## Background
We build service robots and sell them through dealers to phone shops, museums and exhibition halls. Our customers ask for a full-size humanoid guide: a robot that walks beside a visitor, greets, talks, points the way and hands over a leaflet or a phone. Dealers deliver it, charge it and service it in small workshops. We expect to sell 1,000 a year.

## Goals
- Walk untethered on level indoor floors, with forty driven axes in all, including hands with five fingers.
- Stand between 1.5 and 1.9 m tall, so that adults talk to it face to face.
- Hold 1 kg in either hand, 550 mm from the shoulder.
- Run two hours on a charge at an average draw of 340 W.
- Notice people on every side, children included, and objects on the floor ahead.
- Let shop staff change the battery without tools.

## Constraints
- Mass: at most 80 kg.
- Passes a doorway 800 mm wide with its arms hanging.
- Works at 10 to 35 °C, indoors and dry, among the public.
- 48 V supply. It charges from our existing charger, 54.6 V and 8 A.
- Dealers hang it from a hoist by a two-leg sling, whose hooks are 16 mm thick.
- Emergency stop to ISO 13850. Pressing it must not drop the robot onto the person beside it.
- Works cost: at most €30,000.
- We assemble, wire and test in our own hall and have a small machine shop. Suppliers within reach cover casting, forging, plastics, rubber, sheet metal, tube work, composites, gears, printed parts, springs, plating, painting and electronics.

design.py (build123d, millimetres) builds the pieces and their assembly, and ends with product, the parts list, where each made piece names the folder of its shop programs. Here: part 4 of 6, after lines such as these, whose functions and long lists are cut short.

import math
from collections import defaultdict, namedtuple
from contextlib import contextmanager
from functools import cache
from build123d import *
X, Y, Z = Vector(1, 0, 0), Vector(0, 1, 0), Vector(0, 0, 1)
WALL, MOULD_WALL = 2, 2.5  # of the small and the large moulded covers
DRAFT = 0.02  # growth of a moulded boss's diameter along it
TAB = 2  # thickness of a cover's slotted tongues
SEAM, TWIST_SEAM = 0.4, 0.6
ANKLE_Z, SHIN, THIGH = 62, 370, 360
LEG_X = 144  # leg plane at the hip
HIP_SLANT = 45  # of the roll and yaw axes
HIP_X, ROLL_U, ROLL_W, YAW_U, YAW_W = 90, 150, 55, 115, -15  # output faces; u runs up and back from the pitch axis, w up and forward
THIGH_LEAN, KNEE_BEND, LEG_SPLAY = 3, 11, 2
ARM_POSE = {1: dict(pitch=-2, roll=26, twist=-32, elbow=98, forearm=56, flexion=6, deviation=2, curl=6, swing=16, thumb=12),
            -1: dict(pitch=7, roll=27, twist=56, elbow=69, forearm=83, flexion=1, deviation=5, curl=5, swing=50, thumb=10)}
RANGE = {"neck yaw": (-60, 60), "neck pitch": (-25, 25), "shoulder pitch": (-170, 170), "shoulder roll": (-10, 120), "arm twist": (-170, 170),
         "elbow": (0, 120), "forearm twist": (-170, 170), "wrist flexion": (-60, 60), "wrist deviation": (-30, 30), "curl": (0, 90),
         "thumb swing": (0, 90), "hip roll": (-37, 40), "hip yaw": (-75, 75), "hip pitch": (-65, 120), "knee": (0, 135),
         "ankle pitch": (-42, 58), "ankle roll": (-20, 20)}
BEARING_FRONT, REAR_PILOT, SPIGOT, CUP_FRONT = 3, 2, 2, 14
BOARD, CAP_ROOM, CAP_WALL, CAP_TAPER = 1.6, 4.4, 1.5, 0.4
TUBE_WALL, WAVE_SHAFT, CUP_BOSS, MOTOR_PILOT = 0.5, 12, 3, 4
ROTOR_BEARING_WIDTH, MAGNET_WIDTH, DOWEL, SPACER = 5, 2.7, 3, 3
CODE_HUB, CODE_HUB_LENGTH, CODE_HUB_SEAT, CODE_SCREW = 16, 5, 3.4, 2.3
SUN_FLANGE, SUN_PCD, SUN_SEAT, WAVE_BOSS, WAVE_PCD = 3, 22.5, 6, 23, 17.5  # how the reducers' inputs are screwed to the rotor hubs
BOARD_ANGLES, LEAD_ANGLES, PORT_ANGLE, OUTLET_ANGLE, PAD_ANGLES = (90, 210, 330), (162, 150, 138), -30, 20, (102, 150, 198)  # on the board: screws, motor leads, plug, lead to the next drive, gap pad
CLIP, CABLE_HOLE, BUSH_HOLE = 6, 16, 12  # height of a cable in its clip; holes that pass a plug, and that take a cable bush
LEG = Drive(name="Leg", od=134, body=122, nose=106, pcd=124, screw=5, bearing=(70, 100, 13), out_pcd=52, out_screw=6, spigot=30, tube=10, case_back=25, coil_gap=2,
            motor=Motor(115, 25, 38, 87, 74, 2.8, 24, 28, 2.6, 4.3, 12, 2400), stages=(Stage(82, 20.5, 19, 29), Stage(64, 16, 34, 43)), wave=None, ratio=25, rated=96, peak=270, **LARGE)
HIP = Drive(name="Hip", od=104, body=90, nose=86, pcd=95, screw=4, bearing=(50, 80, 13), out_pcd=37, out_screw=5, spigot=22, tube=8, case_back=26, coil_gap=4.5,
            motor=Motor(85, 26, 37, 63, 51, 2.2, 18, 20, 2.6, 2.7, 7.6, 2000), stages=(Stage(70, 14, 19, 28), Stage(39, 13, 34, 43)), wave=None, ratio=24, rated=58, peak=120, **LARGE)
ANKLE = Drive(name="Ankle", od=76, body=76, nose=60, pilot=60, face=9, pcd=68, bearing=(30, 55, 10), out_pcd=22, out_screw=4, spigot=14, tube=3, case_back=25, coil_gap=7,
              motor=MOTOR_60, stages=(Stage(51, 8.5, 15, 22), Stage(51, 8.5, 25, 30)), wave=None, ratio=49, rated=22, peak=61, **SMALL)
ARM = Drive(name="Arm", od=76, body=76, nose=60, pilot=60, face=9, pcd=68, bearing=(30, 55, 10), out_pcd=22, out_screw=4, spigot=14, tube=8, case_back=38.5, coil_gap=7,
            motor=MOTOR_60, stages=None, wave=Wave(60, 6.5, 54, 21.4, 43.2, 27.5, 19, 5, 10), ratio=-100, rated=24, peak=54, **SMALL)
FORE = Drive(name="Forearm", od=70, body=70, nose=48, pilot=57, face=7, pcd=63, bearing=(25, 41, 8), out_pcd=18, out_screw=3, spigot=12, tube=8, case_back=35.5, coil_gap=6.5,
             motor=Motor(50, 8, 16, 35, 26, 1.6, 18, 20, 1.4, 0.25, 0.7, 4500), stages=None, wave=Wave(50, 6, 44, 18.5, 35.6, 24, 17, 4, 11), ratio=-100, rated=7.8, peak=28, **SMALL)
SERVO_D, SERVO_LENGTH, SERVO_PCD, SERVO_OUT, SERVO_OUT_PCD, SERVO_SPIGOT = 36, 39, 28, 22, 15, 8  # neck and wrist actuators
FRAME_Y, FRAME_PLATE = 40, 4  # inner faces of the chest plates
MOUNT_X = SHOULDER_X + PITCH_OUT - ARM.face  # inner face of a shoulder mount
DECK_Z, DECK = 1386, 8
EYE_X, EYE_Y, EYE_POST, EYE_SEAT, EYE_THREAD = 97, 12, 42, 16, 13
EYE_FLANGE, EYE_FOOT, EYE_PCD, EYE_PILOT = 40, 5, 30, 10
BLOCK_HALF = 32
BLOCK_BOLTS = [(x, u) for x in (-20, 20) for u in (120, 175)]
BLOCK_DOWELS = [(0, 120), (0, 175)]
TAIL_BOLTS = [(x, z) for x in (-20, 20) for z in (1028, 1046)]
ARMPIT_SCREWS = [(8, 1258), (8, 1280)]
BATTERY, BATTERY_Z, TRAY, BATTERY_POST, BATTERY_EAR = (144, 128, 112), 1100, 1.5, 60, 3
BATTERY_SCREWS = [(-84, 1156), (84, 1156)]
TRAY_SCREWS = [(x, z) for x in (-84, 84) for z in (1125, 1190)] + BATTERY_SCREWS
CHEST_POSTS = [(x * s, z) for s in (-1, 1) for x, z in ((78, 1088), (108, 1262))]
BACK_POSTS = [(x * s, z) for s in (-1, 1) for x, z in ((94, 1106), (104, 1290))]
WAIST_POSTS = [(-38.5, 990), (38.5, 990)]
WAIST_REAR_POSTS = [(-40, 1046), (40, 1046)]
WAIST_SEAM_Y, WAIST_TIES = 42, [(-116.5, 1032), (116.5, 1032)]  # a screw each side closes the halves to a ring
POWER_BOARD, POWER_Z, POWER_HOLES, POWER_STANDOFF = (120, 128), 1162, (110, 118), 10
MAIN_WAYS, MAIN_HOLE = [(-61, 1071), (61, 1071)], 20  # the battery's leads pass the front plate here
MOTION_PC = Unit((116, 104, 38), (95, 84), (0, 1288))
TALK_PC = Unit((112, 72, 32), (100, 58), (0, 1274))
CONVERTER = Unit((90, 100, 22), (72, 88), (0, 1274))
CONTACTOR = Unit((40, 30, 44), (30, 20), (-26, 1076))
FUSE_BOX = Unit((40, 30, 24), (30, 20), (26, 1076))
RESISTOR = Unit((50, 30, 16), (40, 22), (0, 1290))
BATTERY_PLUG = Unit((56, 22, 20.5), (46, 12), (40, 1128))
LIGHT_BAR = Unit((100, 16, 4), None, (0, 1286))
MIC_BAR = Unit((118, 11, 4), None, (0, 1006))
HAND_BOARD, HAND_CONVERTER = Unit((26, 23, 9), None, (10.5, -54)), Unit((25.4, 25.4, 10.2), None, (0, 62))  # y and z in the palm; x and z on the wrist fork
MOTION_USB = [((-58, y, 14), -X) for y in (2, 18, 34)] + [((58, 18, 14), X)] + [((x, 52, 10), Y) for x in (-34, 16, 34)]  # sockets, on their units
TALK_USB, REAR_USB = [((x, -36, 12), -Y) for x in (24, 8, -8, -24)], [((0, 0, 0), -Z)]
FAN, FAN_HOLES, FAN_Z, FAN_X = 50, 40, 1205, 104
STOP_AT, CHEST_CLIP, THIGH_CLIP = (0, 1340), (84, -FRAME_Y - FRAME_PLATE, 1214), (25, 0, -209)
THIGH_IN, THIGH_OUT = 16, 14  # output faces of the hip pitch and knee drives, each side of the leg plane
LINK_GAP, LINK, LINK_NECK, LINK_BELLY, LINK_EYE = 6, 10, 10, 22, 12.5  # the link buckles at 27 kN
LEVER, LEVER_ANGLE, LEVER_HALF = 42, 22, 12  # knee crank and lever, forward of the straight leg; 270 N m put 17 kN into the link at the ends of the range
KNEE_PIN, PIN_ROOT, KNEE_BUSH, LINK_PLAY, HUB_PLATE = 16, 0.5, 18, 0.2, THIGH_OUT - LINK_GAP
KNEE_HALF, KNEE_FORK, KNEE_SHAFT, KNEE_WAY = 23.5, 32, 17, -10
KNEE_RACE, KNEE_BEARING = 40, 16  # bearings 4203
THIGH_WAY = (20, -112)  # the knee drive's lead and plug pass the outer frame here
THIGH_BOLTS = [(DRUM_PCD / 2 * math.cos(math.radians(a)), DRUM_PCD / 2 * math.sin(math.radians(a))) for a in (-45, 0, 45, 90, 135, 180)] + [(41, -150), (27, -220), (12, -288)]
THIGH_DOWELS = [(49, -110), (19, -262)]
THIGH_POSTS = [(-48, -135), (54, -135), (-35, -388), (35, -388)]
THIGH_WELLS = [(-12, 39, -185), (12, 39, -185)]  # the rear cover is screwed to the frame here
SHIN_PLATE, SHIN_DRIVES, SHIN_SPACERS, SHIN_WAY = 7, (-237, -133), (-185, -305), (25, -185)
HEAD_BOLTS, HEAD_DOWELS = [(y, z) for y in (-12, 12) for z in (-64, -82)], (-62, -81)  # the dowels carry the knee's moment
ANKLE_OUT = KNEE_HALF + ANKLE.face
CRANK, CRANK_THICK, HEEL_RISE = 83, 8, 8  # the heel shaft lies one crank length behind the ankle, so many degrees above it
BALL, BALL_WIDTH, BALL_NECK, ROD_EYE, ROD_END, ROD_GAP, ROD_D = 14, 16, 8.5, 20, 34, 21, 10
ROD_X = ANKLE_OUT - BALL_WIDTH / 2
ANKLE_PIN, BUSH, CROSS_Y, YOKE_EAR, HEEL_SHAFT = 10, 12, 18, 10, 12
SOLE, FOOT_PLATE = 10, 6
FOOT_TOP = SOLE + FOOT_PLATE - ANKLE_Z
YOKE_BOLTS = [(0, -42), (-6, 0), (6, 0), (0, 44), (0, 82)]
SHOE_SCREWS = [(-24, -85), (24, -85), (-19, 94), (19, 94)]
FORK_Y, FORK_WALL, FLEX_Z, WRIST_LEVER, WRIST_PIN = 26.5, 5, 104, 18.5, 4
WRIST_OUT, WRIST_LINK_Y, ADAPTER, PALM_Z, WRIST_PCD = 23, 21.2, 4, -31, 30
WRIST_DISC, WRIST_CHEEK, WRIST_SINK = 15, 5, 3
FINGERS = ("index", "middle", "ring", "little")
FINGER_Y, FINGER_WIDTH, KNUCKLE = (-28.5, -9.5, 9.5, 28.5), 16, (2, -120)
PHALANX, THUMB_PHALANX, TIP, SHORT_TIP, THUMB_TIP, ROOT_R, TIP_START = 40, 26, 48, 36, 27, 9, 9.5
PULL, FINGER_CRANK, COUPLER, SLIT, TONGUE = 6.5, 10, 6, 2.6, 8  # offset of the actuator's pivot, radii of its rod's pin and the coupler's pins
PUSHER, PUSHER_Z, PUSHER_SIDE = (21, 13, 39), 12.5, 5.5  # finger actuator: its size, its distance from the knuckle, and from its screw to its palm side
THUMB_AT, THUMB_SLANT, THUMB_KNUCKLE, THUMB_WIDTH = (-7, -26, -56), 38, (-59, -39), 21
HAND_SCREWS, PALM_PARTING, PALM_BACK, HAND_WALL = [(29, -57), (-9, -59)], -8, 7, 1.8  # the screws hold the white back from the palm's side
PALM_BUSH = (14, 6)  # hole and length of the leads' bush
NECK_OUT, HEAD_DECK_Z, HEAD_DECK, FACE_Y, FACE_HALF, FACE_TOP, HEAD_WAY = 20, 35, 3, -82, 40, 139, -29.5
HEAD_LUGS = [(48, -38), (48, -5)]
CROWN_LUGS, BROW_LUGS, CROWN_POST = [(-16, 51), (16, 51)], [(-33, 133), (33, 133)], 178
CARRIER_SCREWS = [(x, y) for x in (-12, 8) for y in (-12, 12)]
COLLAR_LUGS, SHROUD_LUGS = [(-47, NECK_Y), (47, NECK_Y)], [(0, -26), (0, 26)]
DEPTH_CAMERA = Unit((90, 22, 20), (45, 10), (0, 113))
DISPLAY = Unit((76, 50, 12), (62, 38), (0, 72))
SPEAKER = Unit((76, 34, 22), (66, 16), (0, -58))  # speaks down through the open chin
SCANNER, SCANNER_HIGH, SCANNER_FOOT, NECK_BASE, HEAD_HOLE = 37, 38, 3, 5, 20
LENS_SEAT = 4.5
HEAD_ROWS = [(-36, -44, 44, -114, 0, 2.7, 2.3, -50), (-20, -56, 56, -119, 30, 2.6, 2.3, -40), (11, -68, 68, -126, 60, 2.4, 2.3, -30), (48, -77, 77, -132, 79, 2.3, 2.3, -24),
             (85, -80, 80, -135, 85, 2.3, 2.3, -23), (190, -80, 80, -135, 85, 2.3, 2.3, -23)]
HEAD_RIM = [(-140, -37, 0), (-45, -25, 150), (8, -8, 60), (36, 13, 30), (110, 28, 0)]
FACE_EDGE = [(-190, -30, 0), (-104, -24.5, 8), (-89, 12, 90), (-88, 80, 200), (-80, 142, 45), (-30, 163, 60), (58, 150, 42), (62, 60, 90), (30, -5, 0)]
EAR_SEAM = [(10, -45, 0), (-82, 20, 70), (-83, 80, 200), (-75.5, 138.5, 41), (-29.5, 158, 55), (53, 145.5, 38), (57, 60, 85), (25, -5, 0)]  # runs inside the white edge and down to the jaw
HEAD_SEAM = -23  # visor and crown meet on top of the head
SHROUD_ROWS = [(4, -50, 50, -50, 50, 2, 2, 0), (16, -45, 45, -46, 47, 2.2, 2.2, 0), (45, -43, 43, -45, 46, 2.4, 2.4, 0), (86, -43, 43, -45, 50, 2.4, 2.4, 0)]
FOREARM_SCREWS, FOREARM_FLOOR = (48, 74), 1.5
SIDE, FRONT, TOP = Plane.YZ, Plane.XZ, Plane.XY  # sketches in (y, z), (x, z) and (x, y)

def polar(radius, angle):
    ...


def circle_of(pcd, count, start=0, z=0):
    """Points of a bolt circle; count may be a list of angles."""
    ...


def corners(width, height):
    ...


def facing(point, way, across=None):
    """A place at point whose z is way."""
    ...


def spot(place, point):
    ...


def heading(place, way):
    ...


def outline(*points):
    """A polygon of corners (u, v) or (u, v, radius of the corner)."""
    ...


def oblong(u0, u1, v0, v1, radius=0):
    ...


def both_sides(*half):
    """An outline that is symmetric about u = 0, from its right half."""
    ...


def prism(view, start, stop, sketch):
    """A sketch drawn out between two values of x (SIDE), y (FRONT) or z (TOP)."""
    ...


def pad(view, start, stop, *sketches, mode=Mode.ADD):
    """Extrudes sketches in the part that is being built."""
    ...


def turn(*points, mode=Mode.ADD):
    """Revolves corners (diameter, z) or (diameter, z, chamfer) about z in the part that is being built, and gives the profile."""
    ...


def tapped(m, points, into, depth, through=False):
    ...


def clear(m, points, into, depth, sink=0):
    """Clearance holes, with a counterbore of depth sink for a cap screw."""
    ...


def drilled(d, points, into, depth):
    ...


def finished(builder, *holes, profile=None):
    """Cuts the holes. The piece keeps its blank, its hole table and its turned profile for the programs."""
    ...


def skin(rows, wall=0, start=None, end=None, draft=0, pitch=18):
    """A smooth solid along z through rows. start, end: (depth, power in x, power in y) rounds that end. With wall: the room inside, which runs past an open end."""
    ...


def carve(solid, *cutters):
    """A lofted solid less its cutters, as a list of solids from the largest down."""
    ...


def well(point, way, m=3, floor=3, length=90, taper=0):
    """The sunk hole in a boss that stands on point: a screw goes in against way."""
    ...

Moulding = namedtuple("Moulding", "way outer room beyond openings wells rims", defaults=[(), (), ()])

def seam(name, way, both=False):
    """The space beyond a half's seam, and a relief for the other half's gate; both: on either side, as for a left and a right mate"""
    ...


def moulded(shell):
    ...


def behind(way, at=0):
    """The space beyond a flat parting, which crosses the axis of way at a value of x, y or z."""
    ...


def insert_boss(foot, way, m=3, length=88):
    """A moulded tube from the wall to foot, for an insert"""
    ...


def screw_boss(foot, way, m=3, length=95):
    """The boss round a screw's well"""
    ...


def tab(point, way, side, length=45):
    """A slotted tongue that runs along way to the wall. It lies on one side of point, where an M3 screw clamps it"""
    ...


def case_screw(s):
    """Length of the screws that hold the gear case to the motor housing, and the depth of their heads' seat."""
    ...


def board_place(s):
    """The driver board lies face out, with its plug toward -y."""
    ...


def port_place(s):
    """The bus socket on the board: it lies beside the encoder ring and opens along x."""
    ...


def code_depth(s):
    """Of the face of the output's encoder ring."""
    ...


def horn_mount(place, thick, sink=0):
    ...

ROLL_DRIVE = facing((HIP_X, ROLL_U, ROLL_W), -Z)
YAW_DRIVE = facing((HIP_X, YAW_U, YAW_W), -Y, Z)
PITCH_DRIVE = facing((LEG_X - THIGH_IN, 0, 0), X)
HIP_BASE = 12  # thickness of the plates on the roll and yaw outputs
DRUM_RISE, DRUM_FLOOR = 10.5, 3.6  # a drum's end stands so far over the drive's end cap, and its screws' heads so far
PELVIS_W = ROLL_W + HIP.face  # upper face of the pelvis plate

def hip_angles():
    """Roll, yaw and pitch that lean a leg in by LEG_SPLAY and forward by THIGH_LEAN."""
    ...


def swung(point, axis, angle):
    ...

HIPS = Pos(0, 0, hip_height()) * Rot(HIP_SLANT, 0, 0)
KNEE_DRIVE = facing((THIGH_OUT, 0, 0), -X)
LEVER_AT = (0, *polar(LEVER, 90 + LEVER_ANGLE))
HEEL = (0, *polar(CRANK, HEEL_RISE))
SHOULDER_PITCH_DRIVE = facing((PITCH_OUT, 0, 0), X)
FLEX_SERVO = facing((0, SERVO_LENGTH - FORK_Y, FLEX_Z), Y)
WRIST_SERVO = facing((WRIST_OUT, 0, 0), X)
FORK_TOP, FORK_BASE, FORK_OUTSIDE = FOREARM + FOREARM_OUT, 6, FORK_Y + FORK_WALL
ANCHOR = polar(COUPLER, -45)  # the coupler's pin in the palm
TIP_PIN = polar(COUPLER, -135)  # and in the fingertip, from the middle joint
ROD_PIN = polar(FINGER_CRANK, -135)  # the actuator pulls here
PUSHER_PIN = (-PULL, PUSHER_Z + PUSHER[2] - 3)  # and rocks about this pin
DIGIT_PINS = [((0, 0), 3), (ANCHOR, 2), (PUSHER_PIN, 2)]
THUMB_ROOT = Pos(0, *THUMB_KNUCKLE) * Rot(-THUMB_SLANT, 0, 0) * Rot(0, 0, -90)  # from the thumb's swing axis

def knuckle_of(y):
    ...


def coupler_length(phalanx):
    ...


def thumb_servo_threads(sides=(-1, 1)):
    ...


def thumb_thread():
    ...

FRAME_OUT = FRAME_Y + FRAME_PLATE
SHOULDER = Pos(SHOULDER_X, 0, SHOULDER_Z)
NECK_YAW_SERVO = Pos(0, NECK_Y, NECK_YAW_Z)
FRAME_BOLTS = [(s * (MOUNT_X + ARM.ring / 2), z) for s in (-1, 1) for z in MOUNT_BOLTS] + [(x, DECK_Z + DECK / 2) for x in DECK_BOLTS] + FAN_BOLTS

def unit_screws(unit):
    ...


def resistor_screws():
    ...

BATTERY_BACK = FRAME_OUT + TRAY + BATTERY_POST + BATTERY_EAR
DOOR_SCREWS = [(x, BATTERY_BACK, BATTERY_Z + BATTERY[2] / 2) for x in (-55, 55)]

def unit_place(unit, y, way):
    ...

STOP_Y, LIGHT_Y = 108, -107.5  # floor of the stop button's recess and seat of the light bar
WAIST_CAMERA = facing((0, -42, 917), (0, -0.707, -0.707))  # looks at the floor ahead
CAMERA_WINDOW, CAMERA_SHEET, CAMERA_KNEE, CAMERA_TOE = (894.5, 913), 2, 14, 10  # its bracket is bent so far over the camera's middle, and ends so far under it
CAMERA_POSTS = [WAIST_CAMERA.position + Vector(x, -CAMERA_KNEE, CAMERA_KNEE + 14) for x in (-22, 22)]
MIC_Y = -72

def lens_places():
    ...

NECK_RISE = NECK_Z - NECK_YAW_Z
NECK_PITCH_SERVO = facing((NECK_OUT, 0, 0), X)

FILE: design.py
def make_scanner():
    """All-round laser scanner in the neck's cage. It stands on its two ears, over the servo's screws."""
    half, body = SCANNER / 2, SCANNER_FOOT + 0.5
    with BuildPart() as scanner:
        pad(TOP, body, 16, oblong(-half, half, -half, half, 6))
        turn((0, 16), (SCANNER - 2, 16), (SCANNER - 2, SCANNER_HIGH), (0, SCANNER_HIGH))
        fillet(scanner.edges().group_by(Axis.Z)[-1], 8)
        for s, (_, y) in zip((-1, 1), SHROUD_LUGS):
            pad(SIDE, -5, 5, outline((s * 12, 0), (y + s * 4, 0), (y + s * 4, SCANNER_FOOT), (s * half, SCANNER_FOOT), (s * half, body), (s * 12, body)))
        return finished(scanner, clear(3, [(x, y, 0) for x, y in SHROUD_LUGS], Z, SCANNER_FOOT))


def shroud_moulding(side):
    """The front (-1) or rear (1) half of the cage that the scanner looks through."""
    way, lug = Y * side, (*SHROUD_LUGS[side > 0], NECK_BASE + SCANNER_FOOT)
    rows = [(*row, lean * side * DRAFT * 0.6) for row, lean in zip(SHROUD_ROWS, (1, 0, 0, -1))]
    room = carve(skin(rows, MOULD_WALL), tab(lug, way, Z))[0]
    top = prism(SIDE, -100, 100, outline((-100, 42), (-20, 62, 30), (100, 118), (100, 150), (-100, 150)))
    sides = prism(SIDE, -60, 60, outline((0, 20), (23, 20.5, 14), (23, 56.5, 14), (0, 57), (-23, 56.5, 14), (-23, 20.5, 14)))
    edge = oblong(-24, 24, 20, 62, 14) if side > 0 else both_sides((23, 17, 15), (25, 90))
    window = Solid.make_loft([edge.outer_wire().offset_2d((y - 40) * DRAFT, Kind.INTERSECTION).moved(Pos(way * y) * FRONT.location) for y in (25, 60)], ruled=True)
    return Moulding(way, skin(rows), room, seam("neck", way).fuse(top) if side > 0 else seam("neck", way), [sides], [window], [top] if side < 0 else [])


def make_neck_shroud(side):
    return moulded(shroud_moulding(side))


def make_head_carrier():
    with BuildPart() as carrier:
        pad(SIDE, NECK_OUT, NECK_OUT + 4, both_sides((18, -13, 13), (18, HEAD_DECK_Z)))
        pad(TOP, HEAD_DECK_Z - 5, HEAD_DECK_Z, outline((NECK_OUT, -18), (NECK_OUT, 18), (-18, 18, 5), (-18, -18, 5)))
        return finished(carrier, horn_mount(NECK_PITCH_SERVO * Pos(0, 0, 4) * Rot(180, 0, 0), 4), tapped(3, [(x, y, HEAD_DECK_Z) for x, y in CARRIER_SCREWS], -Z, 5, through=True))


LUG_Z = HEAD_DECK_Z + HEAD_DECK


def make_head_deck():
    """A bent plate: the covers are screwed to it, and its upright carries display and camera"""
    t = HEAD_DECK
    with BuildPart() as deck:
        pad(SIDE, -FACE_HALF, FACE_HALF, outline((-60, HEAD_DECK_Z), (-60, LUG_Z), (FACE_Y + t, LUG_Z, t), (FACE_Y + t, FACE_TOP), (FACE_Y, FACE_TOP), (FACE_Y, HEAD_DECK_Z, 2 * t)))
        pad(TOP, HEAD_DECK_Z, LUG_Z, both_sides((FACE_HALF, -72), (55, -58, 5), (55, 5, 10), (25, 57, 6)))
        lugs = CROWN_LUGS + [(s * x, y) for x, y in HEAD_LUGS for s in (-1, 1)]
        return finished(deck, clear(3, [(x, y, HEAD_DECK_Z) for x, y in CARRIER_SCREWS + unit_screws(SPEAKER)], Z, t), tapped(3, [(x, y, HEAD_DECK_Z) for x, y in lugs], Z, t, through=True),
                        drilled(HEAD_HOLE, [(0, HEAD_WAY, HEAD_DECK_Z)], Z, t), drilled(CABLE_HOLE, [(0, FACE_Y, unit.at[1]) for unit in (DISPLAY, DEPTH_CAMERA)], Y, t),
                        clear(3, [(x, FACE_Y, z) for x, z in unit_screws(DISPLAY) + unit_screws(DEPTH_CAMERA) + BROW_LUGS], Y, t))


@cache
def head_skin(wall=0, side=0):
    return skin(HEAD_ROWS, wall, end=(88, 2.5, 2.3, -side * DRAFT * 0.6))


def under_head():
    return prism(SIDE, -150, 150, outline(*HEAD_RIM, (150, HEAD_RIM[-1][1] + 8), (150, -90), (-190, -90), (-190, HEAD_RIM[0][1] - 6)))


def head_moulding(side):
    """The visor (-1), from the chin to the top of the head, or the crown (1) behind it."""
    way, post = Y * side, (0, HEAD_SEAM, CROWN_POST)
    beyond = seam("head", way).fuse(prism(SIDE, -150, 150, outline(*FACE_EDGE, (30, -90), (-190, -90))))
    if side < 0:
        return Moulding(way, head_skin(0, side), carve(head_skin(WALL, side), [insert_boss(p, way) for p in (post, *on_plate(BROW_LUGS, FACE_Y))])[0], beyond)
    room = carve(head_skin(WALL, side), [screw_boss(post, way), *[tab((x, y, HEAD_DECK_Z), way, -Z) for x, y in CROWN_LUGS]])[0]
    return Moulding(way, head_skin(0, side), room, beyond, wells=[well(post, way, taper=DRAFT)], rims=[under_head()])


def head_side_moulding():
    ear = outline(*EAR_SEAM)
    crease = prism(SIDE, 26, 100, Face(ear.outer_wire().offset_2d(1), [ear.outer_wire()])).cut(head_skin(0.5))
    black = prism(SIDE, -10, 100, oblong(-180, 140, -80, 240).cut(outline(*FACE_EDGE, (30, -90), (-190, -90))).face())
    room = carve(head_skin(WALL), [tab((x, y, HEAD_DECK_Z), X, -Z) for x, y in HEAD_LUGS])[0]
    return Moulding(X, head_skin(), room, behind(X, SEAM / 2), [black.fuse(under_head())], [crease])


@cache
def make_head_side():
    return moulded(head_side_moulding())


def make_crown():
    return moulded(head_moulding(1))


def make_visor():
    return moulded(head_moulding(-1))


# ================================================================ links, joints and the order of assembly
places, bodies, links = defaultdict(list), defaultdict(list), {}
joins, joints, loops, couples, drives, tools, cables, order = [], [], [], [], [], [], [], []
benches = [order]


class Link:
    """A body with a frame on it. Right limbs are laid out as left ones and reflected here."""

    def __init__(self, body, frame, side=1, prefix=""):
        self.body, self.frame, self.side, self.prefix = body, frame, side, prefix

    def at(self, place):
        return Link(self.body, self.frame * place, self.side, self.prefix)

    def as_made(self):
        """This frame as a piece on it sees it: a right limb's pieces aren't reflected."""
        return Link(self.body, self.placed(Location()), 1, self.prefix)

    def placed(self, place):
        place = self.frame * place
        return place if self.side > 0 else Plane(self.reflected(place.position), -Vector(self.reflected(heading(place, X))), self.reflected(heading(place, Z))).location

    def keep(self, name):
        """Names this frame, for the cables."""
        links[self.prefix + name] = self
        return self

    def reflected(self, v):
        return [self.side * v.X, v.Y, v.Z]

    def point(self, p=(0, 0, 0)):
        return self.reflected(spot(self.frame, p))

    def way(self, v):
        return self.reflected(heading(self.frame, v))

    def handed(self, piece):
        return f"{piece} {'left' if self.side > 0 else 'right'}"

    def add(self, piece, place=Location(), turned=False):
        """Places a copy and gives its name. turned: the right limb takes the same piece, half turned about z."""
        places[piece].append(self.placed(place) * Rot(0, 0, 180 * (turned and self.side < 0)))
        bodies[self.body].append(name := f"{piece}-{len(places[piece])}")
        return name

    def step(self, names, way=None, travel=40):
        benches[-1].append({"put": list(names), **({"from": self.way(way), "travel": travel} if way else {})})

    def put(self, piece, place=Location(), way=None, travel=40, turned=False, **held):
        """One copy in a step of its own; press=, glue= and so on name what it is joined to."""
        self.step([name := self.add(piece, place, turned)], way, travel)
        joins.extend([name, other, how] for how, other in held.items())
        return name

    def several(self, piece, points, way, travel=30, **held):
        """Copies at points, their z along the way they come from."""
        self.step(names := [self.add(piece, facing(Vector(p), way)) for p in points], way, travel)
        joins.extend([name, other, how] for how, other in held.items() for name in names)
        return names

    def screws(self, m, length, points, way, sunk=0):
        return self.several(f"Screw M{m}x{length}", points, way, length + 6 + sunk)

    def bright_screws(self, length, points, way):
        """Zinc-plated M3 screws, where a head shows in a white cover."""
        return self.several(f"Bright screw M3x{length}", points, way, 2 * length + 12)

    def inserts(self, m, points, way, cover):
        return self.several(f"Insert M{m}", points, way, 10, press=cover)  # knurled and melted in

    def plugged(self, piece, sockets):
        """A bought unit that stands on this frame, and the USB plugs in its sockets."""
        unit = self.put(piece, way=Z)
        for point, way in sockets:
            self.put("USB plug", facing(point, way), way, 12, press=unit)  # plugged in

    def grommet(self, hole, panel, point, way, plate):
        self.several(f"Grommet {hole}x{panel}", [point], way, 12, snap=plate)

    def bush(self, hole, length, points, way, plate):
        self.several(f"Cable bush {hole}x{length}", points, way, length + 6, press=plate)

    @contextmanager
    def bench(self, name, way, travel):
        """What is put together aside, and then comes from way."""
        benches.append([])
        yield
        steps = benches.pop()
        benches[-1].append({"group": self.prefix + name, "steps": steps})
        self.step(["@" + self.prefix + name], way, travel)

    def joint(self, name, body, kind, at, axis, **more):
        joints.append({"name": self.prefix + name, "type": kind, "on": self.body, "moves": self.prefix + body, "at": self.point(at),
                       "axis": self.way(axis * (1 if kind == "slide" else self.side)), **more})

    def hinge(self, name, body, at, axis, angle=0, limits=None):
        """The next link, in the same coordinates, turned to its pose."""
        limits = limits or RANGE.get(name)
        self.joint(name, body, "hinge", at, axis, **({"range": [round(v - angle, 2) for v in limits]} if limits else {}))
        return Link(self.prefix + body, self.frame * swung(at, axis, angle), self.side, self.prefix)

    def loop(self, other, at, axis, **more):
        loops.append({"between": [self.body, other.body], "at": self.point(at), "axis": self.way(axis), **more})


def bearing(name, fixed, moving, place, way, travel):
    fixed.step(rings := [fixed.add(f"{name} outer ring", place), Link(moving.body, fixed.frame, fixed.side).add(f"{name} inner ring", place)], way, travel)
    return rings


def plug_in(drive):
    """The end of the lead from the drive before."""
    s, case, socket = links[drive + " drive"]
    port = case.as_made().at(board_place(s) * port_place(s))
    port.put(f"{s.family} bus plug", press=socket)  # plugged in
    benches[-1][-1]["path"] = [port.way(X * (s.port.entry + 1)), port.way(Z * 40 - Y * 25)]

def build_drive(joint, s, case, out, way, travel, moves=None, plugged=True, drum=None, **rating):
    """One drive, built on the bench from its motor housing forward, then its board. case and out: the fixed and the moving link, at its output face."""
    size = s.name
    motor_size = "Arm" if s is ANKLE else size  # ankle and arm drives share motor, housing, output bearing and cap
    axis = next(j["axis"] for j in joints if j["name"] == case.prefix + joint)
    spin = case.hinge(joint + " rotor", joint + " rotor", (0, 0, 0), Z)
    joints[-1]["axis"] = axis
    with case.bench(joint + " drive", way, travel):
        housing = case.put(f"{motor_size} motor housing", Pos(0, 0, ARM.case_back - s.case_back) if s is ANKLE else Location())
        races = [bearing(f"{s.family} rotor bearing", case, spin, Pos(0, 0, -s.floor - k * ROTOR_BEARING_WIDTH), Z, 70) for k in (2, 1)]
        stator = case.put(f"{motor_size} stator", Pos(0, 0, -s.stack_back), Z, 70, glue=housing)
        hub = spin.put(f"{size} rotor hub", way=Z, travel=70)
        rotor = spin.put(f"{motor_size} rotor", Pos(0, 0, -s.stack_back), Z, 60, glue=hub)
        spin.put(f"{s.family} rotor magnet", Pos(0, 0, -s.floor - 2 * ROTOR_BEARING_WIDTH), -Z, 15, glue=hub)
        joins.extend(pair for outer, inner in races for pair in ([outer, housing, "glue"], [inner, hub, "press"]))  # the bonded magnet is the shaft's rear collar
        race = Pos(0, 0, -s.bearing_back)
        if s.wave:
            fast = spin.put(f"{size} wave generator", way=Z)
            spin.screws(2.5, 16, circle_of(WAVE_PCD, 3, 90, -CUP_FRONT - s.wave.cup), Z)
            with case.bench(joint + " gear", Z, 40):
                carrier = out.put(f"{size} output flange")
                slow = out.put(f"{size} flexspline", way=-Z)
                out.screws(s.wave.boss_screw, 10, circle_of(s.wave.boss_pcd, 6, 30, -CUP_FRONT - CUP_BOSS), -Z)
                outer, inner = bearing(f"{size} output bearing", case, out, race, Z, 30)
                case.put(f"{size} gear case", way=-Z)
                case.put(f"{size} circular spline", way=-Z)
                case.screws(3, 12, circle_of(s.wave.pcd, 6, 0, -CUP_FRONT - s.wave.cup - s.wave.width), -Z)
        else:
            fast = spin.put(f"{size} reducer sun", way=Z)
            spin.screws(3, 8, circle_of(SUN_PCD, 4, z=SUN_FLANGE + SUN_SEAT - s.stack_back), Z, 20)
            case.step([case.add(f"{size} reducer case"), carrier := out.add(f"{size} reducer carrier")], Z, 60)
            slow, (outer, inner) = carrier, bearing(f"{motor_size} output bearing", case, out, race, Z, 30)
        length, seat_depth = case_screw(s)
        case.screws(s.case_screw, length, circle_of(s.pcd, s.case_angles, z=-seat_depth), Z)
        cap = case.put(f"{motor_size} bearing cap", way=Z, press=outer)
        joins.append([inner, carrier, "press"])
        out.put(f"{motor_size} thrust ring", way=Z)
        case.put(f"{motor_size} lip seal", way=Z, press=cap)
        out.put("Dowel 3x6", Pos(0, s.out_pcd / 2, -3), Z, 10, **{"press" if s.wave else "glue": carrier})  # no press force may pass through a bought reducer
        rear = case.as_made().at(board_place(s))
        rear.several("Board spacer", circle_of(s.board_pcd, BOARD_ANGLES, z=-SPACER), Z)
        rear.put(f"{s.family} gap pad", way=Z, glue=housing)  # tacky on one side
        board = rear.put(f"{s.family} driver board", way=Z, solder=stator)
        socket = rear.put(f"{s.family} bus socket", port_place(s), Z, solder=board)
        out.put("Ankle encoder shaft" if s is ANKLE else f"{size} guide tube", way=Z, travel=100, glue=carrier)
        code = Link(out.body, case.frame * Pos(0, 0, -code_depth(s)), case.side, case.prefix)
        with code.bench(joint + " encoder ring", -Z, 20):
            code.put("Output magnet", way=Z, travel=10, glue=code.put(f"Encoder hub {s.tube}"))
            code.several("Set screw M2x3", [(0, s.tube / 2 + 3, -CODE_SCREW)], Y, 12)
        case.put(f"{s.family} end cap", Pos(0, 0, -s.back - REAR_PILOT), -Z)
        links[case.prefix + joint + " drive"] = s, case, socket
        if plugged:
            plug_in(case.prefix + joint)
        if drum:
            case.put(drum, way=-Z, travel=100)
        rear.screws(2.5, 20 if drum else 12, circle_of(s.board_pcd, BOARD_ANGLES, z=BOARD + CAP_WALL + (CAP_ROOM + DRUM_FLOOR) * bool(drum)), Z)
    couples.append({"follows": spin.body, "drive": case.prefix + joint, "ratio": s.ratio, "between": [fast, slow], "unit": True})
    drives.append({"joint": case.prefix + (moves or joint), "by": [stator, rotor], "rated": s.rated, "peak": s.peak, "speed": round(6 * s.motor.rpm / abs(s.ratio)), **rating})


def nose_screws(s, case):
    case.screws(s.screw, 12 if s.screw == 3 else 16, circle_of(s.pcd, s.count, s.mount_start, s.ring - s.face - s.screw - 0.2), Z)


def output_screws(s, out, grip, length, bracket=None):
    """Where the harness turns out of a bracket's pilot bore, that gets a bush."""
    out.screws(s.out_screw, length, circle_of(s.out_pcd, 6, 0, grip), Z)
    if bracket:
        out.bush(s.spigot, grip - SPIGOT, [(0, 0, SPIGOT)], Z, bracket)


def driven(link, joint, body, s, place, axis, angle, rear=False, travel=30, spin=0, plugged=True, drum=None):
    """Fits a drive to link, and gives the link that it turns."""
    moved, case = link.hinge(joint, body, place.position, axis, angle), link.at(place * Rot(0, 0, spin))
    build_drive(joint, s, case, moved.at(place), Z if rear else -Z, travel, plugged=plugged and not rear, drum=drum)
    if rear:
        case.screws(s.screw, 12, circle_of(s.pcd, s.count, 0, -s.back - s.ring), -Z)
        case.screws(s.screw, 8, circle_of(s.pcd, s.count, 0, -s.face), Z)  # no bracket clamps this drive's bearing cap
        plug_in(link.prefix + joint)
    else:
        nose_screws(s, case)
    return moved


def servo(link, moved, joint, place, way, grip, length):
    link.step(pair := [link.add("Servo case", place), moved.add("Servo output", place)], way, 50)
    link.at(place).keep(joint + " servo").screws(3, length, circle_of(SERVO_PCD, 4, 45, -SERVO_LENGTH - grip), -Z)
    drives.append({"joint": link.prefix + joint, "by": pair, "rated": 2.5, "peak": 6, "speed": 180})


def horn_screws(link, grip, length):
    link.screws(3, length, circle_of(SERVO_OUT_PCD, 4, 45, grip), Z)


def covered(link, piece, m, points, into, way, travel):
    """A cover that gets its inserts on the bench."""
    with link.bench(piece.lower().removesuffix(" " + link.prefix.strip()), way, travel):
        link.inserts(m, points, -into, cover := link.put(piece))
    return cover


def on_plate(points, y):
    return [(x, y, z) for x, z in points]


def build_frame(trunk, sides):
    """Pelvis and chest frame with the hip roll and shoulder pitch drives."""
    hips = trunk.at(HIPS)
    block = trunk.put("Pelvis block")
    hips.several("Dowel 5x16", [(x, u, PELVIS_W + 8) for x, u in BLOCK_DOWELS], -Z, press=block)
    hips.put("Pelvis plate", way=-Z)
    hips.screws(6, 16, [(x, u, PELVIS_W - HIP.ring + 4.5) for x, u in BLOCK_BOLTS], -Z)
    rolls = [driven(t.at(HIPS), "hip roll", "hip roll link", HIP, ROLL_DRIVE, Z, hip_angles()[0], travel=120, spin=-90) for t in sides]
    trunk.put("Inertial unit", facing((BLOCK_HALF, 0, 1049), X), X)
    trunk.screws(3, 8, [(BLOCK_HALF + 3, y, 1049) for y in (-12, 12)], X)
    with trunk.bench("front plate", -Y, 80):
        front = trunk.put("Chest plate front")
        for point in on_plate(MAIN_WAYS, -FRAME_OUT):
            trunk.grommet(MAIN_HOLE, FRAME_PLATE, point, -Y, front)
        for piece, unit, s in (("Motion computer", MOTION_PC, -1), ("Battery plug", BATTERY_PLUG, 1), ("Contactor", CONTACTOR, 1), ("Main fuse", FUSE_BOX, 1)):
            face, other = (-FRAME_OUT, -FRAME_Y)[::-s]
            trunk.at(unit_place(unit, face, Y * s)).plugged(piece, MOTION_USB if unit is MOTION_PC else [])
            trunk.screws(3, 10, on_plate(unit_screws(unit), other), Y * -s)
        trunk.put("Brake resistor", unit_place(RESISTOR, -FRAME_Y, Y), Y)
        trunk.screws(3, 6, on_plate(resistor_screws(), 2.2 - FRAME_Y), Y)
        posts = [(x, POWER_Z + z) for x, z in corners(*POWER_HOLES)]
        trunk.several("Standoff", on_plate(posts, -FRAME_OUT), -Y)
        trunk.screws(3, 8, on_plate(posts, -FRAME_Y), Y)
        trunk.put("Power board", facing((0, -FRAME_OUT - POWER_STANDOFF, POWER_Z), -Y), -Y)
        trunk.screws(3, 6, on_plate(posts, -FRAME_OUT - POWER_STANDOFF - BOARD), -Y)
    trunk.screws(5, 12, on_plate(TAIL_BOLTS, -FRAME_OUT), -Y)
    shoulders = []
    for t in sides:
        with t.bench("shoulder mount", Y, 100):
            t.put("Shoulder mount", turned=True)
            shoulders.append(driven(t.at(SHOULDER), "shoulder pitch", "shoulder", ARM, SHOULDER_PITCH_DRIVE, -X, ARM_POSE[t.side]["pitch"]))
        t.put("Fan mount", way=Y, travel=100, turned=True)
    neck = trunk.hinge("neck yaw", "neck", NECK_YAW_SERVO.position, Z)
    with trunk.bench("neck deck", Z, 40):
        trunk.put("Neck deck")
        servo(trunk, neck, "neck yaw", NECK_YAW_SERVO, Z, DECK, 14)
        for post in [t.at(Pos(EYE_X, EYE_Y, DECK_Z + DECK)) for t in sides]:
            post.put("Eye post", way=Z)
            post.screws(5, 12, circle_of(EYE_PCD, 4, 45, EYE_FOOT), Z)
    trunk.screws(4, 10, on_plate(FRAME_BOLTS, -FRAME_OUT), -Y)
    with trunk.bench("back plate", Y, 80):
        trunk.put("Chest plate back")
        trunk.at(unit_place(TALK_PC, FRAME_OUT, Y)).plugged("Speech computer", TALK_USB)
        trunk.screws(3, 10, on_plate(unit_screws(TALK_PC), FRAME_Y), -Y)
        trunk.put("Converter", unit_place(CONVERTER, FRAME_Y, -Y), -Y)
        trunk.screws(3, 10, on_plate(unit_screws(CONVERTER), FRAME_OUT), Y)
    trunk.screws(5, 12, on_plate(TAIL_BOLTS, FRAME_OUT), Y)
    trunk.screws(4, 10, on_plate(FRAME_BOLTS, FRAME_OUT), Y)
    for t in sides:
        t.put("Fan", facing((FAN_X, 0, FAN_Z), X), X)
        t.screws(3, 16, [(FAN_X + 10, y, FAN_Z + z) for y, z in corners(FAN_HOLES, FAN_HOLES)], X)
        t.put("Cable clip", facing(CHEST_CLIP, -Y), -Y, glue=front)
        t.put(t.handed("Armpit panel"), way=X)
        t.screws(3, 8, [(MOUNT_X + ARM.ring + 3, y, z) for y, z in ARMPIT_SCREWS], X)
    return rolls, shoulders, neck.at(NECK_YAW_SERVO)


def close_trunk(trunk):
    top = DECK_Z + DECK
    with trunk.bench("collar", Z, 70):
        trunk.put("Collar")
        for place in lens_places():
            trunk.at(place).put("Fisheye camera", way=Z)
            trunk.at(place).several("Lens ring", [(0, 0, -LENS_SEAT)], -Z, 18)
    trunk.screws(3, 10, [(x, y, top + 3) for x, y in COLLAR_LUGS], Z, 40)
    with trunk.bench("waist front", -Y, 160):
        trunk.inserts(3, on_plate(WAIST_POSTS, -FRAME_OUT) + CAMERA_POSTS, Y, waist := trunk.put("Waist cover front"))
        trunk.inserts(4, on_plate(WAIST_TIES, WAIST_SEAM_Y), Y, waist)
        with trunk.bench("floor camera", Y, 130):
            trunk.put("Camera bracket")
            trunk.at(WAIST_CAMERA).plugged("Depth camera", REAR_USB)
            trunk.at(WAIST_CAMERA).screws(3, 8, [(x, y, -CAMERA_SHEET) for x, y in corners(*DEPTH_CAMERA.holes)], -Z)
        trunk.screws(3, 6, [p + Y * CAMERA_SHEET for p in CAMERA_POSTS], Y)
        trunk.put("Microphone bar", facing((0, MIC_Y, MIC_BAR.at[1]), Y), Y, 130, glue=waist)  # on foam tape that peels off
    trunk.screws(3, 8, on_plate(WAIST_POSTS, -FRAME_Y), Y)
    with trunk.bench("chest", -Y, 180):
        trunk.inserts(4, on_plate(CHEST_POSTS, -FRAME_OUT), Y, chest := trunk.put("Chest cover"))
        guide = trunk.put("Light guide", way=-Y, travel=60, glue=chest)
        trunk.put("Light bar", facing((0, LIGHT_Y, LIGHT_BAR.at[1]), Y), Y, 160, glue=guide)  # on foam tape that peels off
    trunk.screws(4, 10, on_plate(CHEST_POSTS, -FRAME_Y), Y, 130)
    trunk.put("Battery tray", way=Y, travel=120)
    trunk.screws(4, 6, on_plate(TRAY_SCREWS[:4], FRAME_OUT + TRAY), Y)
    trunk.several("Battery post", on_plate(BATTERY_SCREWS, FRAME_OUT + TRAY), Y)
    with trunk.bench("back", Y, 140):
        trunk.put("Back cover")
        trunk.put("Stop button", facing((STOP_AT[0], STOP_Y, STOP_AT[1]), Y), Y, 50)
        trunk.put("Stop button nut", facing((STOP_AT[0], STOP_Y - MOULD_WALL, STOP_AT[1]), -Y), -Y, 110)
    trunk.screws(4, 8, on_plate(BACK_POSTS, FRAME_OUT + 3), Y, 65)
    trunk.put("Waist cover rear", way=Y, travel=120)
    trunk.screws(3, 8, on_plate(WAIST_REAR_POSTS, FRAME_OUT + 3), Y, 75)
    trunk.screws(4, 8, on_plate(WAIST_TIES, WAIST_SEAM_Y + 3), Y, 75)
    with trunk.bench("battery", Y, 180):
        trunk.put("Battery")
        trunk.put("Battery door", way=Y)
        trunk.screws(3, 8, [Vector(p) + Y * 3 for p in DOOR_SCREWS], Y)
    trunk.several("Thumb screw", on_plate(BATTERY_SCREWS, BATTERY_BACK), Y)
    for s, angle in ((1, -40), (-1, -50)):
        trunk.put("Lifting eye", Pos(s * EYE_X, EYE_Y, top + EYE_POST) * Rot(0, 0, angle + 70 * (s > 0)), Z, 60)


def build_head(neck):
    neck.keep("neck").put("Neck bracket", way=Z)
    horn_screws(neck, NECK_BASE, 10)
    neck.put("Scanner", Pos(0, 0, NECK_BASE), X)
    upper = neck.at(Pos(0, 0, NECK_RISE))
    head = upper.hinge("neck pitch", "head", (0, 0, 0), X).keep("head")
    servo(upper, head, "neck pitch", NECK_PITCH_SERVO, X, 5, 10)
    head.put("Head carrier", way=X)
    horn_screws(head.at(NECK_PITCH_SERVO), 4, 8)
    neck.put("Neck shroud front", way=-Y, travel=70, glue=neck.put("Neck shroud rear", way=Y, travel=70))
    neck.screws(3, 10, [(x, y, NECK_BASE + SCANNER_FOOT + TAB) for x, y in SHROUD_LUGS], Z)
    with head.bench("head deck", Z, 60):
        head.grommet(HEAD_HOLE, HEAD_DECK, (0, HEAD_WAY, LUG_Z), Z, head.put("Head deck"))
        head.put("Speaker", facing((*SPEAKER.at, HEAD_DECK_Z), -Z), -Z)
        head.screws(3, 8, [(x, y, LUG_Z) for x, y in unit_screws(SPEAKER)], Z)
        for piece, unit in (("Face display", DISPLAY), ("Depth camera", DEPTH_CAMERA)):
            head.at(unit_place(unit, FACE_Y, -Y)).plugged(piece, REAR_USB)
            head.screws(3, 8, on_plate(unit_screws(unit), FACE_Y + HEAD_DECK), Y)
    head.screws(3, 8, [(x, y, LUG_Z) for x, y in CARRIER_SCREWS], Z)
    covered(head, "Visor", 3, [(0, HEAD_SEAM, CROWN_POST), *on_plate(BROW_LUGS, FACE_Y)], -Y, -Y, 130)
    head.screws(3, 8, on_plate(BROW_LUGS, FACE_Y + HEAD_DECK), Y)
    head.put("Crown", way=Y, travel=130)
    head.screws(3, 8, [(0, HEAD_SEAM + 3, CROWN_POST)], Y, 60)
    head.screws(3, 6, [(x, y, HEAD_DECK_Z - TAB) for x, y in CROWN_LUGS], -Z, 40)
    for piece, s in (("Head side left", 1), ("Head side right", -1)):
        head.put(piece, way=X * s, travel=100)
        head.screws(3, 6, [(s * x, y, HEAD_DECK_Z - TAB) for x, y in HEAD_LUGS], -Z, 65)


def build_foot(shin):
    ankle = shin.at(Pos(0, 0, -SHIN))
    cross = ankle.hinge("ankle pitch", "ankle cross", (0, 0, 0), -X, KNEE_BEND - THIGH_LEAN)
    foot = cross.hinge("ankle roll", "foot", (0, 0, 0), -Y, LEG_SPLAY)
    with ankle.bench("foot", -Z, 60):
        yoke = foot.put("Foot yoke")
        foot.put("Heel shaft", facing(HEEL, X), X, press=yoke)
        for s in (-1, 1):
            foot.put("Ankle bush", facing((0, s * (CROSS_Y + 1.1), 0), Y * s), Y * -s, 12, press=yoke)
        block = cross.put("Ankle cross", way=Z)
        cross.put("Pivot pin 10x55", facing((0, -27.5, 0), Y), -Y, 80, press=block)
        plate = foot.put("Foot plate", way=-Z)
        foot.screws(5, 16, [(x, y, FOOT_TOP - FOOT_PLATE) for x, y in YOKE_BOLTS], -Z)
        covered(foot, "Shoe", 4, [(x, y, FOOT_TOP) for x, y in SHOE_SCREWS], Z, Z, 80)
        foot.screws(4, 12, [(x, y, FOOT_TOP - FOOT_PLATE) for x, y in SHOE_SCREWS], -Z)
        foot.put("Sole", way=-Z, glue=plate)
    for s in (-1, 1):
        cross.put("Shoulder screw", facing((s * (KNEE_HALF - 1.1), 0, 0), X * s), X * s)
    return foot


def crank_angle(foot, shin, s, z):
    """Where an ankle crank stands for the foot's pose, and where its rod ends."""
    heel = spot(shin.frame.inverse() * foot, Vector(HEEL) + X * (s * ROD_X))
    reach, rod = math.hypot(heel.Y, heel.Z - z), math.sqrt((SHIN + z) ** 2 - (heel.X - s * ROD_X) ** 2)
    return math.degrees(math.atan2(heel.Z - z, heel.Y) + math.acos((CRANK ** 2 + reach ** 2 - rod ** 2) / (2 * CRANK * reach))), heel


def build_shin(shin):
    head, outside = shin.put("Knee head"), KNEE_HALF + SHIN_PLATE
    level = shin.frame * Pos(0, 0, -SHIN) * Rot(THIGH_LEAN - KNEE_BEND, 0, 0) * Rot(0, -LEG_SPLAY, 0)
    sides = [(s, z, name, *crank_angle(level, shin, s, z)) for s, z, name in zip((1, -1), SHIN_DRIVES, ("outer", "inner"))]
    cranks = [shin.hinge(f"{name} ankle crank", f"{name} ankle crank", (s * ANKLE_OUT, 0, z), X, angle).at(facing((s * ANKLE_OUT, 0, z), X * s)) for s, z, name, angle, _ in sides]
    cases = [shin.at(facing((s * ANKLE_OUT, 0, z), X * s, Z) * Rot(0, 0, 60 if s > 0 else 120)) for s, z, *_ in sides]
    for face in (1, -1):
        shin.several("Dowel 8x16", [(face * (KNEE_HALF - 9), 0, z) for z in HEAD_DOWELS], X * face, press=head)
        plate = shin.put("Shin plate", Rot(0, 0, 90 - 90 * face), X * face, turned=True)
        shin.screws(5, 12, [(face * (outside - 4), y, z) for y, z in HEAD_BOLTS], X * face)
        shin.grommet(CABLE_HOLE, SHIN_PLATE, (face * outside, *SHIN_WAY), X * face, plate)
        if face > 0:
            shin.step([shin.add("Shin spacer", Pos(0, 0, z)) for z in SHIN_SPACERS], -X)
            for (s, z, name, *_), crank, case, (moves, other) in zip(sides, cranks, cases, (("ankle pitch", "ankle roll"), ("ankle roll", "ankle pitch"))):
                # Each motor turns its own crank, and both share pitch and roll; they are listed one to an axis, with the pair's torque
                gain = 2 if s > 0 else 2 * ROD_X / CRANK
                build_drive(f"{name} ankle crank", ANKLE, case, crank, Z * -s, 60, moves, plugged=False, rated=round(gain * ANKLE.rated), peak=round(gain * ANKLE.peak), **{"with": shin.prefix + other})
        shin.screws(4, 10, [(face * (outside - 4.2), y, z) for y in (-9, 9) for z in SHIN_SPACERS], X * face)
        nose_screws(ANKLE, cases[face < 0])
        cases[face > 0].screws(3, 10, circle_of(ANKLE.pcd, 6, 0, 3.2 - ANKLE.back - SHIN_PLATE), -Z)
        shin.put("Ankle bush", facing((face * KNEE_HALF, 0, -SHIN), X * face), X * -face, 12, press=plate)
    for name in ("outer", "inner"):
        plug_in(f"{shin.prefix}{name} ankle crank")
    foot = build_foot(shin)
    for crank in cranks:
        crank.put("Ankle crank", way=Z, turned=True)
        output_screws(ANKLE, crank, CRANK_THICK - 4, 12)
    shin.put(shin.handed("Shin cover rear"), way=Y, travel=90)
    for (s, z, name, angle, heel), crank in zip(sides, cranks):
        top = Vector(s * ROD_X, *polar(CRANK, angle)) + Z * z
        Link(crank.body, shin.frame, shin.side, shin.prefix).joint(f"{name} ankle rod", f"{name} ankle rod", "ball", top, (top - heel).normalized(), range={"tilt": [-60, 60], "lean": [-60, 60], "turn": [-3, 3]})
        rod = Link(f"{shin.prefix}{name} ankle rod", shin.frame * facing(top, top - heel, Y.cross(top - heel)), shin.side, shin.prefix)
        with shin.bench(f"{name} ankle rod", Y, 8):
            rod.put("Short ankle rod" if s > 0 else "Long ankle rod")
            for end, holder, ball in ((Location(), crank, Pos(CRANK, 0, -BALL_WIDTH / 2)), (Pos(0, 0, -SHIN - z) * Rot(180, 0, 0), foot, facing(Vector(HEEL) + X * (s * ROD_X), X))):
                with rod.at(end).bench(f"{name} rod end {'top' if holder is crank else 'heel'}", Z, 30):
                    rod.step([rod.add("Rod end", end), holder.add("Rod end ball", ball)])
                    rod.at(end).put("Lock nut", Pos(0, 0, -ROD_GAP), -Z, 20)
        crank.screws(6, 25, [(CRANK, 0, -BALL_WIDTH)], -Z)
        foot.screws(6, 25, [Vector(HEEL) + X * (s * ANKLE_OUT)], X * s)
        rod.loop(foot, (0, 0, -SHIN - z), X, type="ball")
    return head


def build_leg(roll):
    _, yaw_angle, pitch = hip_angles()
    bracket = roll.keep("roll link").put("Hip roll bracket", Pos(2 * HIP_X * (roll.side < 0), 0, 0), -Z)
    output_screws(HIP, roll.at(ROLL_DRIVE), HIP_BASE, 20, bracket)
    yaw = driven(roll, "hip yaw", "hip yaw link", HIP, YAW_DRIVE, Y, yaw_angle, travel=120, spin=90, drum="Hip yaw drum").keep("yaw link")
    bracket = yaw.put(yaw.handed("Hip yaw bracket"), way=-Y)
    output_screws(HIP, yaw.at(YAW_DRIVE), HIP_BASE, 20, bracket)
    thigh = yaw.hinge("hip pitch", "thigh", PITCH_DRIVE.position, -X, pitch).at(Pos(LEG_X, 0, 0) * Rot(-HIP_SLANT, 0, 0)).keep("thigh")
    output = thigh.at(facing((-THIGH_IN, 0, 0), X))
    build_drive("hip pitch", LEG, yaw.at(PITCH_DRIVE * Rot(0, 0, 90)), output, -Z, 30, drum="Hip pitch drum", peak=220)  # set by the driver's current limit
    nose_screws(LEG, yaw.at(PITCH_DRIVE))
    inner = thigh.put(thigh.handed("Inner thigh frame"), way=X)
    output_screws(LEG, output, HUB_PLATE - 5.5, 12)
    output.bush(LEG.spigot, HUB_PLATE - SPIGOT, [(0, 0, SPIGOT)], Z, inner)
    thigh.several("Dowel 4x12", [(-6.5, y, z) for y, z in THIGH_DOWELS], X, press=inner)
    shin = thigh.hinge("knee", "shin", (0, 0, -THIGH), X, KNEE_BEND).at(Pos(0, 0, -THIGH)).keep("shin")
    crank = thigh.hinge("knee crank", "knee crank", KNEE_DRIVE.position, X, LEVER_ANGLE + KNEE_BEND)
    link = crank.hinge("knee link", "knee link", (0, 0, LEVER), X, -LEVER_ANGLE - KNEE_BEND).at(Pos(0, 0, LEVER))
    link.loop(shin, (0, 0, -THIGH), X)
    with thigh.bench("outer thigh", X, 60):
        frame = thigh.put(thigh.handed("Outer thigh frame"))
        thigh.put("Cable clip", facing(THIGH_CLIP, X), X, glue=frame)
        thigh.grommet(24, 9 - LINK_GAP, (9, *THIGH_WAY), X, frame)
        arm = crank.at(facing(KNEE_DRIVE.position, -X, -Y))
        build_drive("knee crank", LEG, thigh.at(KNEE_DRIVE * Rot(0, 0, 180)), arm, -Z, 30, "knee")
        nose_screws(LEG, thigh.at(KNEE_DRIVE))
        lever = arm.put("Knee crank", way=Z)
        output_screws(LEG, arm, HUB_PLATE - 5.5, 12)
        with thigh.bench("shin", -X, 80):
            head = build_shin(shin)
            with link.bench("knee link", Z, 60):
                link.several("Link bush", [(-LINK / 2, 0, z) for z in (0, -THIGH)], X, press=link.put("Knee link"))
            shin.put("Lever pin", facing(Vector(LEVER_AT) - X * LEVER_HALF, X), -X, press=head)
            for s in (-1, 1):
                outer, ring = bearing("Knee bearing", shin, thigh, facing((s * (KNEE_HALF - KNEE_BEARING), 0, 0), X * s), X * s, 50)
                if s < 0:
                    shaft = thigh.put("Knee shaft", facing((0, 0, -THIGH), X), X, 90)
                joins.extend([[outer, head, "press"], [ring, shaft, "press"]])
        arm.put("Circlip 16", Pos(0, LEVER, THIGH_OUT + LINK / 2 + LINK_PLAY + 0.05), Z, 10, snap=lever)
    thigh.screws(4, 25, [(17, y, z) for y, z in THIGH_BOLTS], X)
    for s in (-1, 1):
        thigh.several("Knee washer", [(s * KNEE_FORK, 0, -THIGH)], X * s)
        thigh.screws(6, 12, [(s * (KNEE_FORK + 2), 0, -THIGH)], X * s)
    thigh.put(thigh.handed("Thigh cover rear"), way=Y, travel=110)
    thigh.screws(4, 10, [Vector(p) + Y * 3 for p in THIGH_WELLS], Y, 70)
    covered(thigh, thigh.handed("Thigh cover front"), 4, on_plate(THIGH_POSTS, 0), -Y, -Y, 110)
    thigh.screws(4, 8, on_plate(THIGH_POSTS, 3), Y, 65)
    covered(shin, "Shin cover front", 3, [(0, -15, z) for z in SHIN_SPACERS], -Y, -Y, 70)
    shin.screws(3, 40, [(0, 20, z) for z in SHIN_SPACERS], Y, 20)


def build_digit(name, base, curl, tip_piece):
    """A finger or the thumb. base: its holder's link, at the knuckle."""
    length, bone_piece, link_piece, way_in = (THUMB_PHALANX, "Thumb phalanx", "Thumb link", -X) if name == "thumb" else (PHALANX, "Phalanx", "Finger link", X)
    bone = base.hinge(name, name, (0, 0, 0), Y, curl, RANGE["curl"])
    anchor, middle = Vector(ANCHOR[0], 0, ANCHOR[1]), spot(Rot(0, curl, 0), (0, 0, -length))
    span = anchor - middle
    pin_angle = math.degrees(math.atan2(span.Z, span.X) + math.acos((COUPLER ** 2 + span.length ** 2 - coupler_length(length) ** 2) / (2 * COUPLER * span.length)))
    pin = middle + spot(Rot(0, -pin_angle, 0), (COUPLER, 0, 0))
    tip = bone.hinge(name + " tip", name + " tip", (0, 0, -length), Y, 225 - pin_angle - curl).at(Pos(0, 0, -length))
    coupler = base.hinge(name + " coupler", name + " coupler", anchor, Y)
    coupler.loop(tip, pin, Y)
    pivot = Vector(PUSHER_PIN[0], 0, PUSHER_PIN[1])
    pull, *ends = (pivot - spot(Rot(0, a, 0), (ROD_PIN[0], 0, ROD_PIN[1])) for a in (curl, *RANGE["curl"]))
    case = base.hinge(name + " actuator", name + " actuator", pivot, Y, math.degrees(math.atan2(pull.X, pull.Z))).keep(name + " actuator")
    case.joint(name + " rod", name + " rod", "slide", (-PULL, 0, PUSHER_Z), Z, range=[round(pull.length - end.length, 2) for end in ends])
    rod = Link(f"{base.prefix}{name} rod", case.frame * Pos(pivot - Z * pull.length), base.side, base.prefix)
    rod.loop(bone, (0, 0, 0), Y)
    with base.bench(name, way_in, 40):
        end = tip.put("Tip bone", turned=True)
        tip.put(tip_piece, way=-Z, travel=20, turned=True, glue=end)
        coupler.put(link_piece, facing(anchor, Y, (pin - anchor).cross(Y)), (anchor - pin).normalized(), 20)
        tip.put("Knurled pin 2x8", facing((TIP_PIN[0], -TONGUE / 2, TIP_PIN[1]), Y), Y, 20, press=end)
        phalanx = bone.put(bone_piece, way=heading(Rot(0, -curl, 0), anchor - pin).normalized(), travel=60, turned=True)
        bone.put("Knurled pin 3x16", facing((0, -FINGER_WIDTH / 2, -length), Y), Y, 20, press=phalanx)
        base.step(pair := [case.add("Finger actuator", turned=True), rod.add("Finger actuator rod")], -X, 20)
        bone.put("Knurled pin 2x16", facing((ROD_PIN[0], -FINGER_WIDTH / 2, ROD_PIN[1]), Y), Y, 20, press=phalanx)
    drives.append({"joint": base.prefix + name, "by": pair, "rated": 0.9, "peak": 1.4, "speed": 90})


def digit_shafts(base, holder, lengths):
    for ((x, z), d), length in zip(DIGIT_PINS, lengths):
        base.put(f"Knurled pin {d}x{length}", facing((x, -length / 2, z), Y), Y, length + 15, press=holder)


def build_hand(hand, pose):
    palm = hand.put(hand.handed("Palm"))
    hand.bush(*PALM_BUSH, [(0, 0, PALM_Z - PALM_BUSH[1] - 0.2)], Z, palm)
    for name, y in zip(FINGERS, FINGER_Y):
        build_digit(name + " finger", hand.at(knuckle_of(y)), pose["curl"], "Short fingertip" if name == "little" else "Fingertip")
    digit_shafts(hand.at(knuckle_of(0)), palm, (78, 78, 78))
    root = hand.at(Pos(THUMB_AT))
    thumb = root.hinge("thumb swing", "thumb base", (0, 0, 0), -Z, pose["swing"])
    with root.bench("thumb base", -X, 40):
        base = thumb.put("Thumb base")
        build_digit("thumb", thumb.at(THUMB_ROOT), pose["thumb"], "Thumb tip")
        digit_shafts(thumb.at(THUMB_ROOT), base, (20, 20, 20))
        root.step(pair := [root.add("Thumb servo"), thumb.add("Thumb servo shaft")], Z, 20)
        thumb.screws(2, 6, [h.at - Z * 3 for h in thumb_thread()], -Z)
    root.screws(2, 6, [h.at + X * 3 for h in thumb_servo_threads([1])], X)
    drives.append({"joint": hand.prefix + "thumb swing", "by": pair, "rated": 0.5, "peak": 1, "speed": 90})
    hand.put("Hand controller", facing((-12, *HAND_BOARD.at), X), X, glue=palm)  # on foam tape that peels off
    covered(hand, hand.handed("Hand back"), 2.5, [(PALM_BACK, y, z) for y, z in HAND_SCREWS], X, X, 40)
    hand.screws(2.5, 8, [(PALM_BACK - 4, y, z) for y, z in HAND_SCREWS], -X, 20)
    hand.bush(BUSH_HOLE, ADAPTER, [(0, 0, PALM_Z)], Z, hand.put("Hand adapter", way=Z, turned=True))
    hand.screws(3, 8, circle_of(WRIST_PCD, 4, 45, PALM_Z + ADAPTER), Z)
    tools.append({"on": palm, "at": hand.point((-20, 0, -100)), "payload_kg": 1})


def build_wrist(tube, pose):
    fork = tube.put("Wrist fork", way=-Z)
    output_screws(FORE, tube.at(facing((0, 0, FORK_TOP), -Z, Y)), FORK_BASE, 12, fork)
    tube.put("Hand converter", unit_place(HAND_CONVERTER, -FORK_Y, Y), X, glue=fork)  # on thermal tape; the fork is its heat sink
    gimbal = tube.hinge("wrist flexion", "wrist", (0, 0, 0), Y, pose["flexion"]).keep("gimbal")
    hand = gimbal.hinge("wrist deviation", "hand", (0, 0, 0), X, pose["deviation"]).keep("hand")
    crank = tube.hinge("wrist crank", "wrist crank", FLEX_SERVO.position, Y, pose["flexion"])
    pin = Vector(-WRIST_LEVER, WRIST_LINK_Y, 0)
    link = gimbal.hinge("wrist link", "wrist link", pin, Y, -pose["flexion"])
    link.loop(crank, pin + Z * FLEX_Z, Y)
    with tube.bench("flexion servo", -X, 50):
        tube.step(pair := [tube.add("Servo case", FLEX_SERVO), crank.add("Servo output", FLEX_SERVO)])
        crank.at(FLEX_SERVO).put("Wrist crank", way=Z, turned=True)
        horn_screws(crank.at(FLEX_SERVO), WRIST_LINK_Y - 0.2 - FLEX_SERVO.position.Y - 3.5, 10)
    tube.at(FLEX_SERVO).keep("wrist flexion servo").screws(3, 8, circle_of(SERVO_PCD, 4, 45, 3 - SERVO_LENGTH - FORK_WALL), -Z)
    drives.append({"joint": tube.prefix + "wrist flexion", "by": pair, "rated": 2.5, "peak": 6, "speed": 180})
    for s in (-1, 1):
        tube.put("Wrist bush", facing((0, s * FORK_Y, 0), Y * s), Y * -s, 12, press=fork)
    with tube.bench("gimbal", -Z, 50):
        ring = gimbal.put(gimbal.handed("Wrist gimbal"))
        servo(gimbal, hand, "wrist deviation", WRIST_SERVO, X, 2, 8)
    for s in (-1, 1):
        gimbal.put("Pivot pin 4x12", facing((0, s * (FORK_OUTSIDE - 12), 0), Y * s), Y * s, 20, press=ring)
    link.put("Wrist link", facing(pin, Y, -X), -X)
    for holder, z in ((gimbal, 0), (crank, FLEX_Z)):
        holder.put("Link screw", facing(pin + Vector(0, -0.2, z), Y), Y, 20)
    tube.put("Forearm cover", way=-Z, travel=200)
    tube.bright_screws(6, [(0, FORK_OUTSIDE + FOREARM_FLOOR, z) for z in FOREARM_SCREWS], Y)
    with hand.bench("hand", X, 60):
        build_hand(hand, pose)
    horn_screws(hand.at(WRIST_SERVO), WRIST_CHEEK - WRIST_SINK, 6)
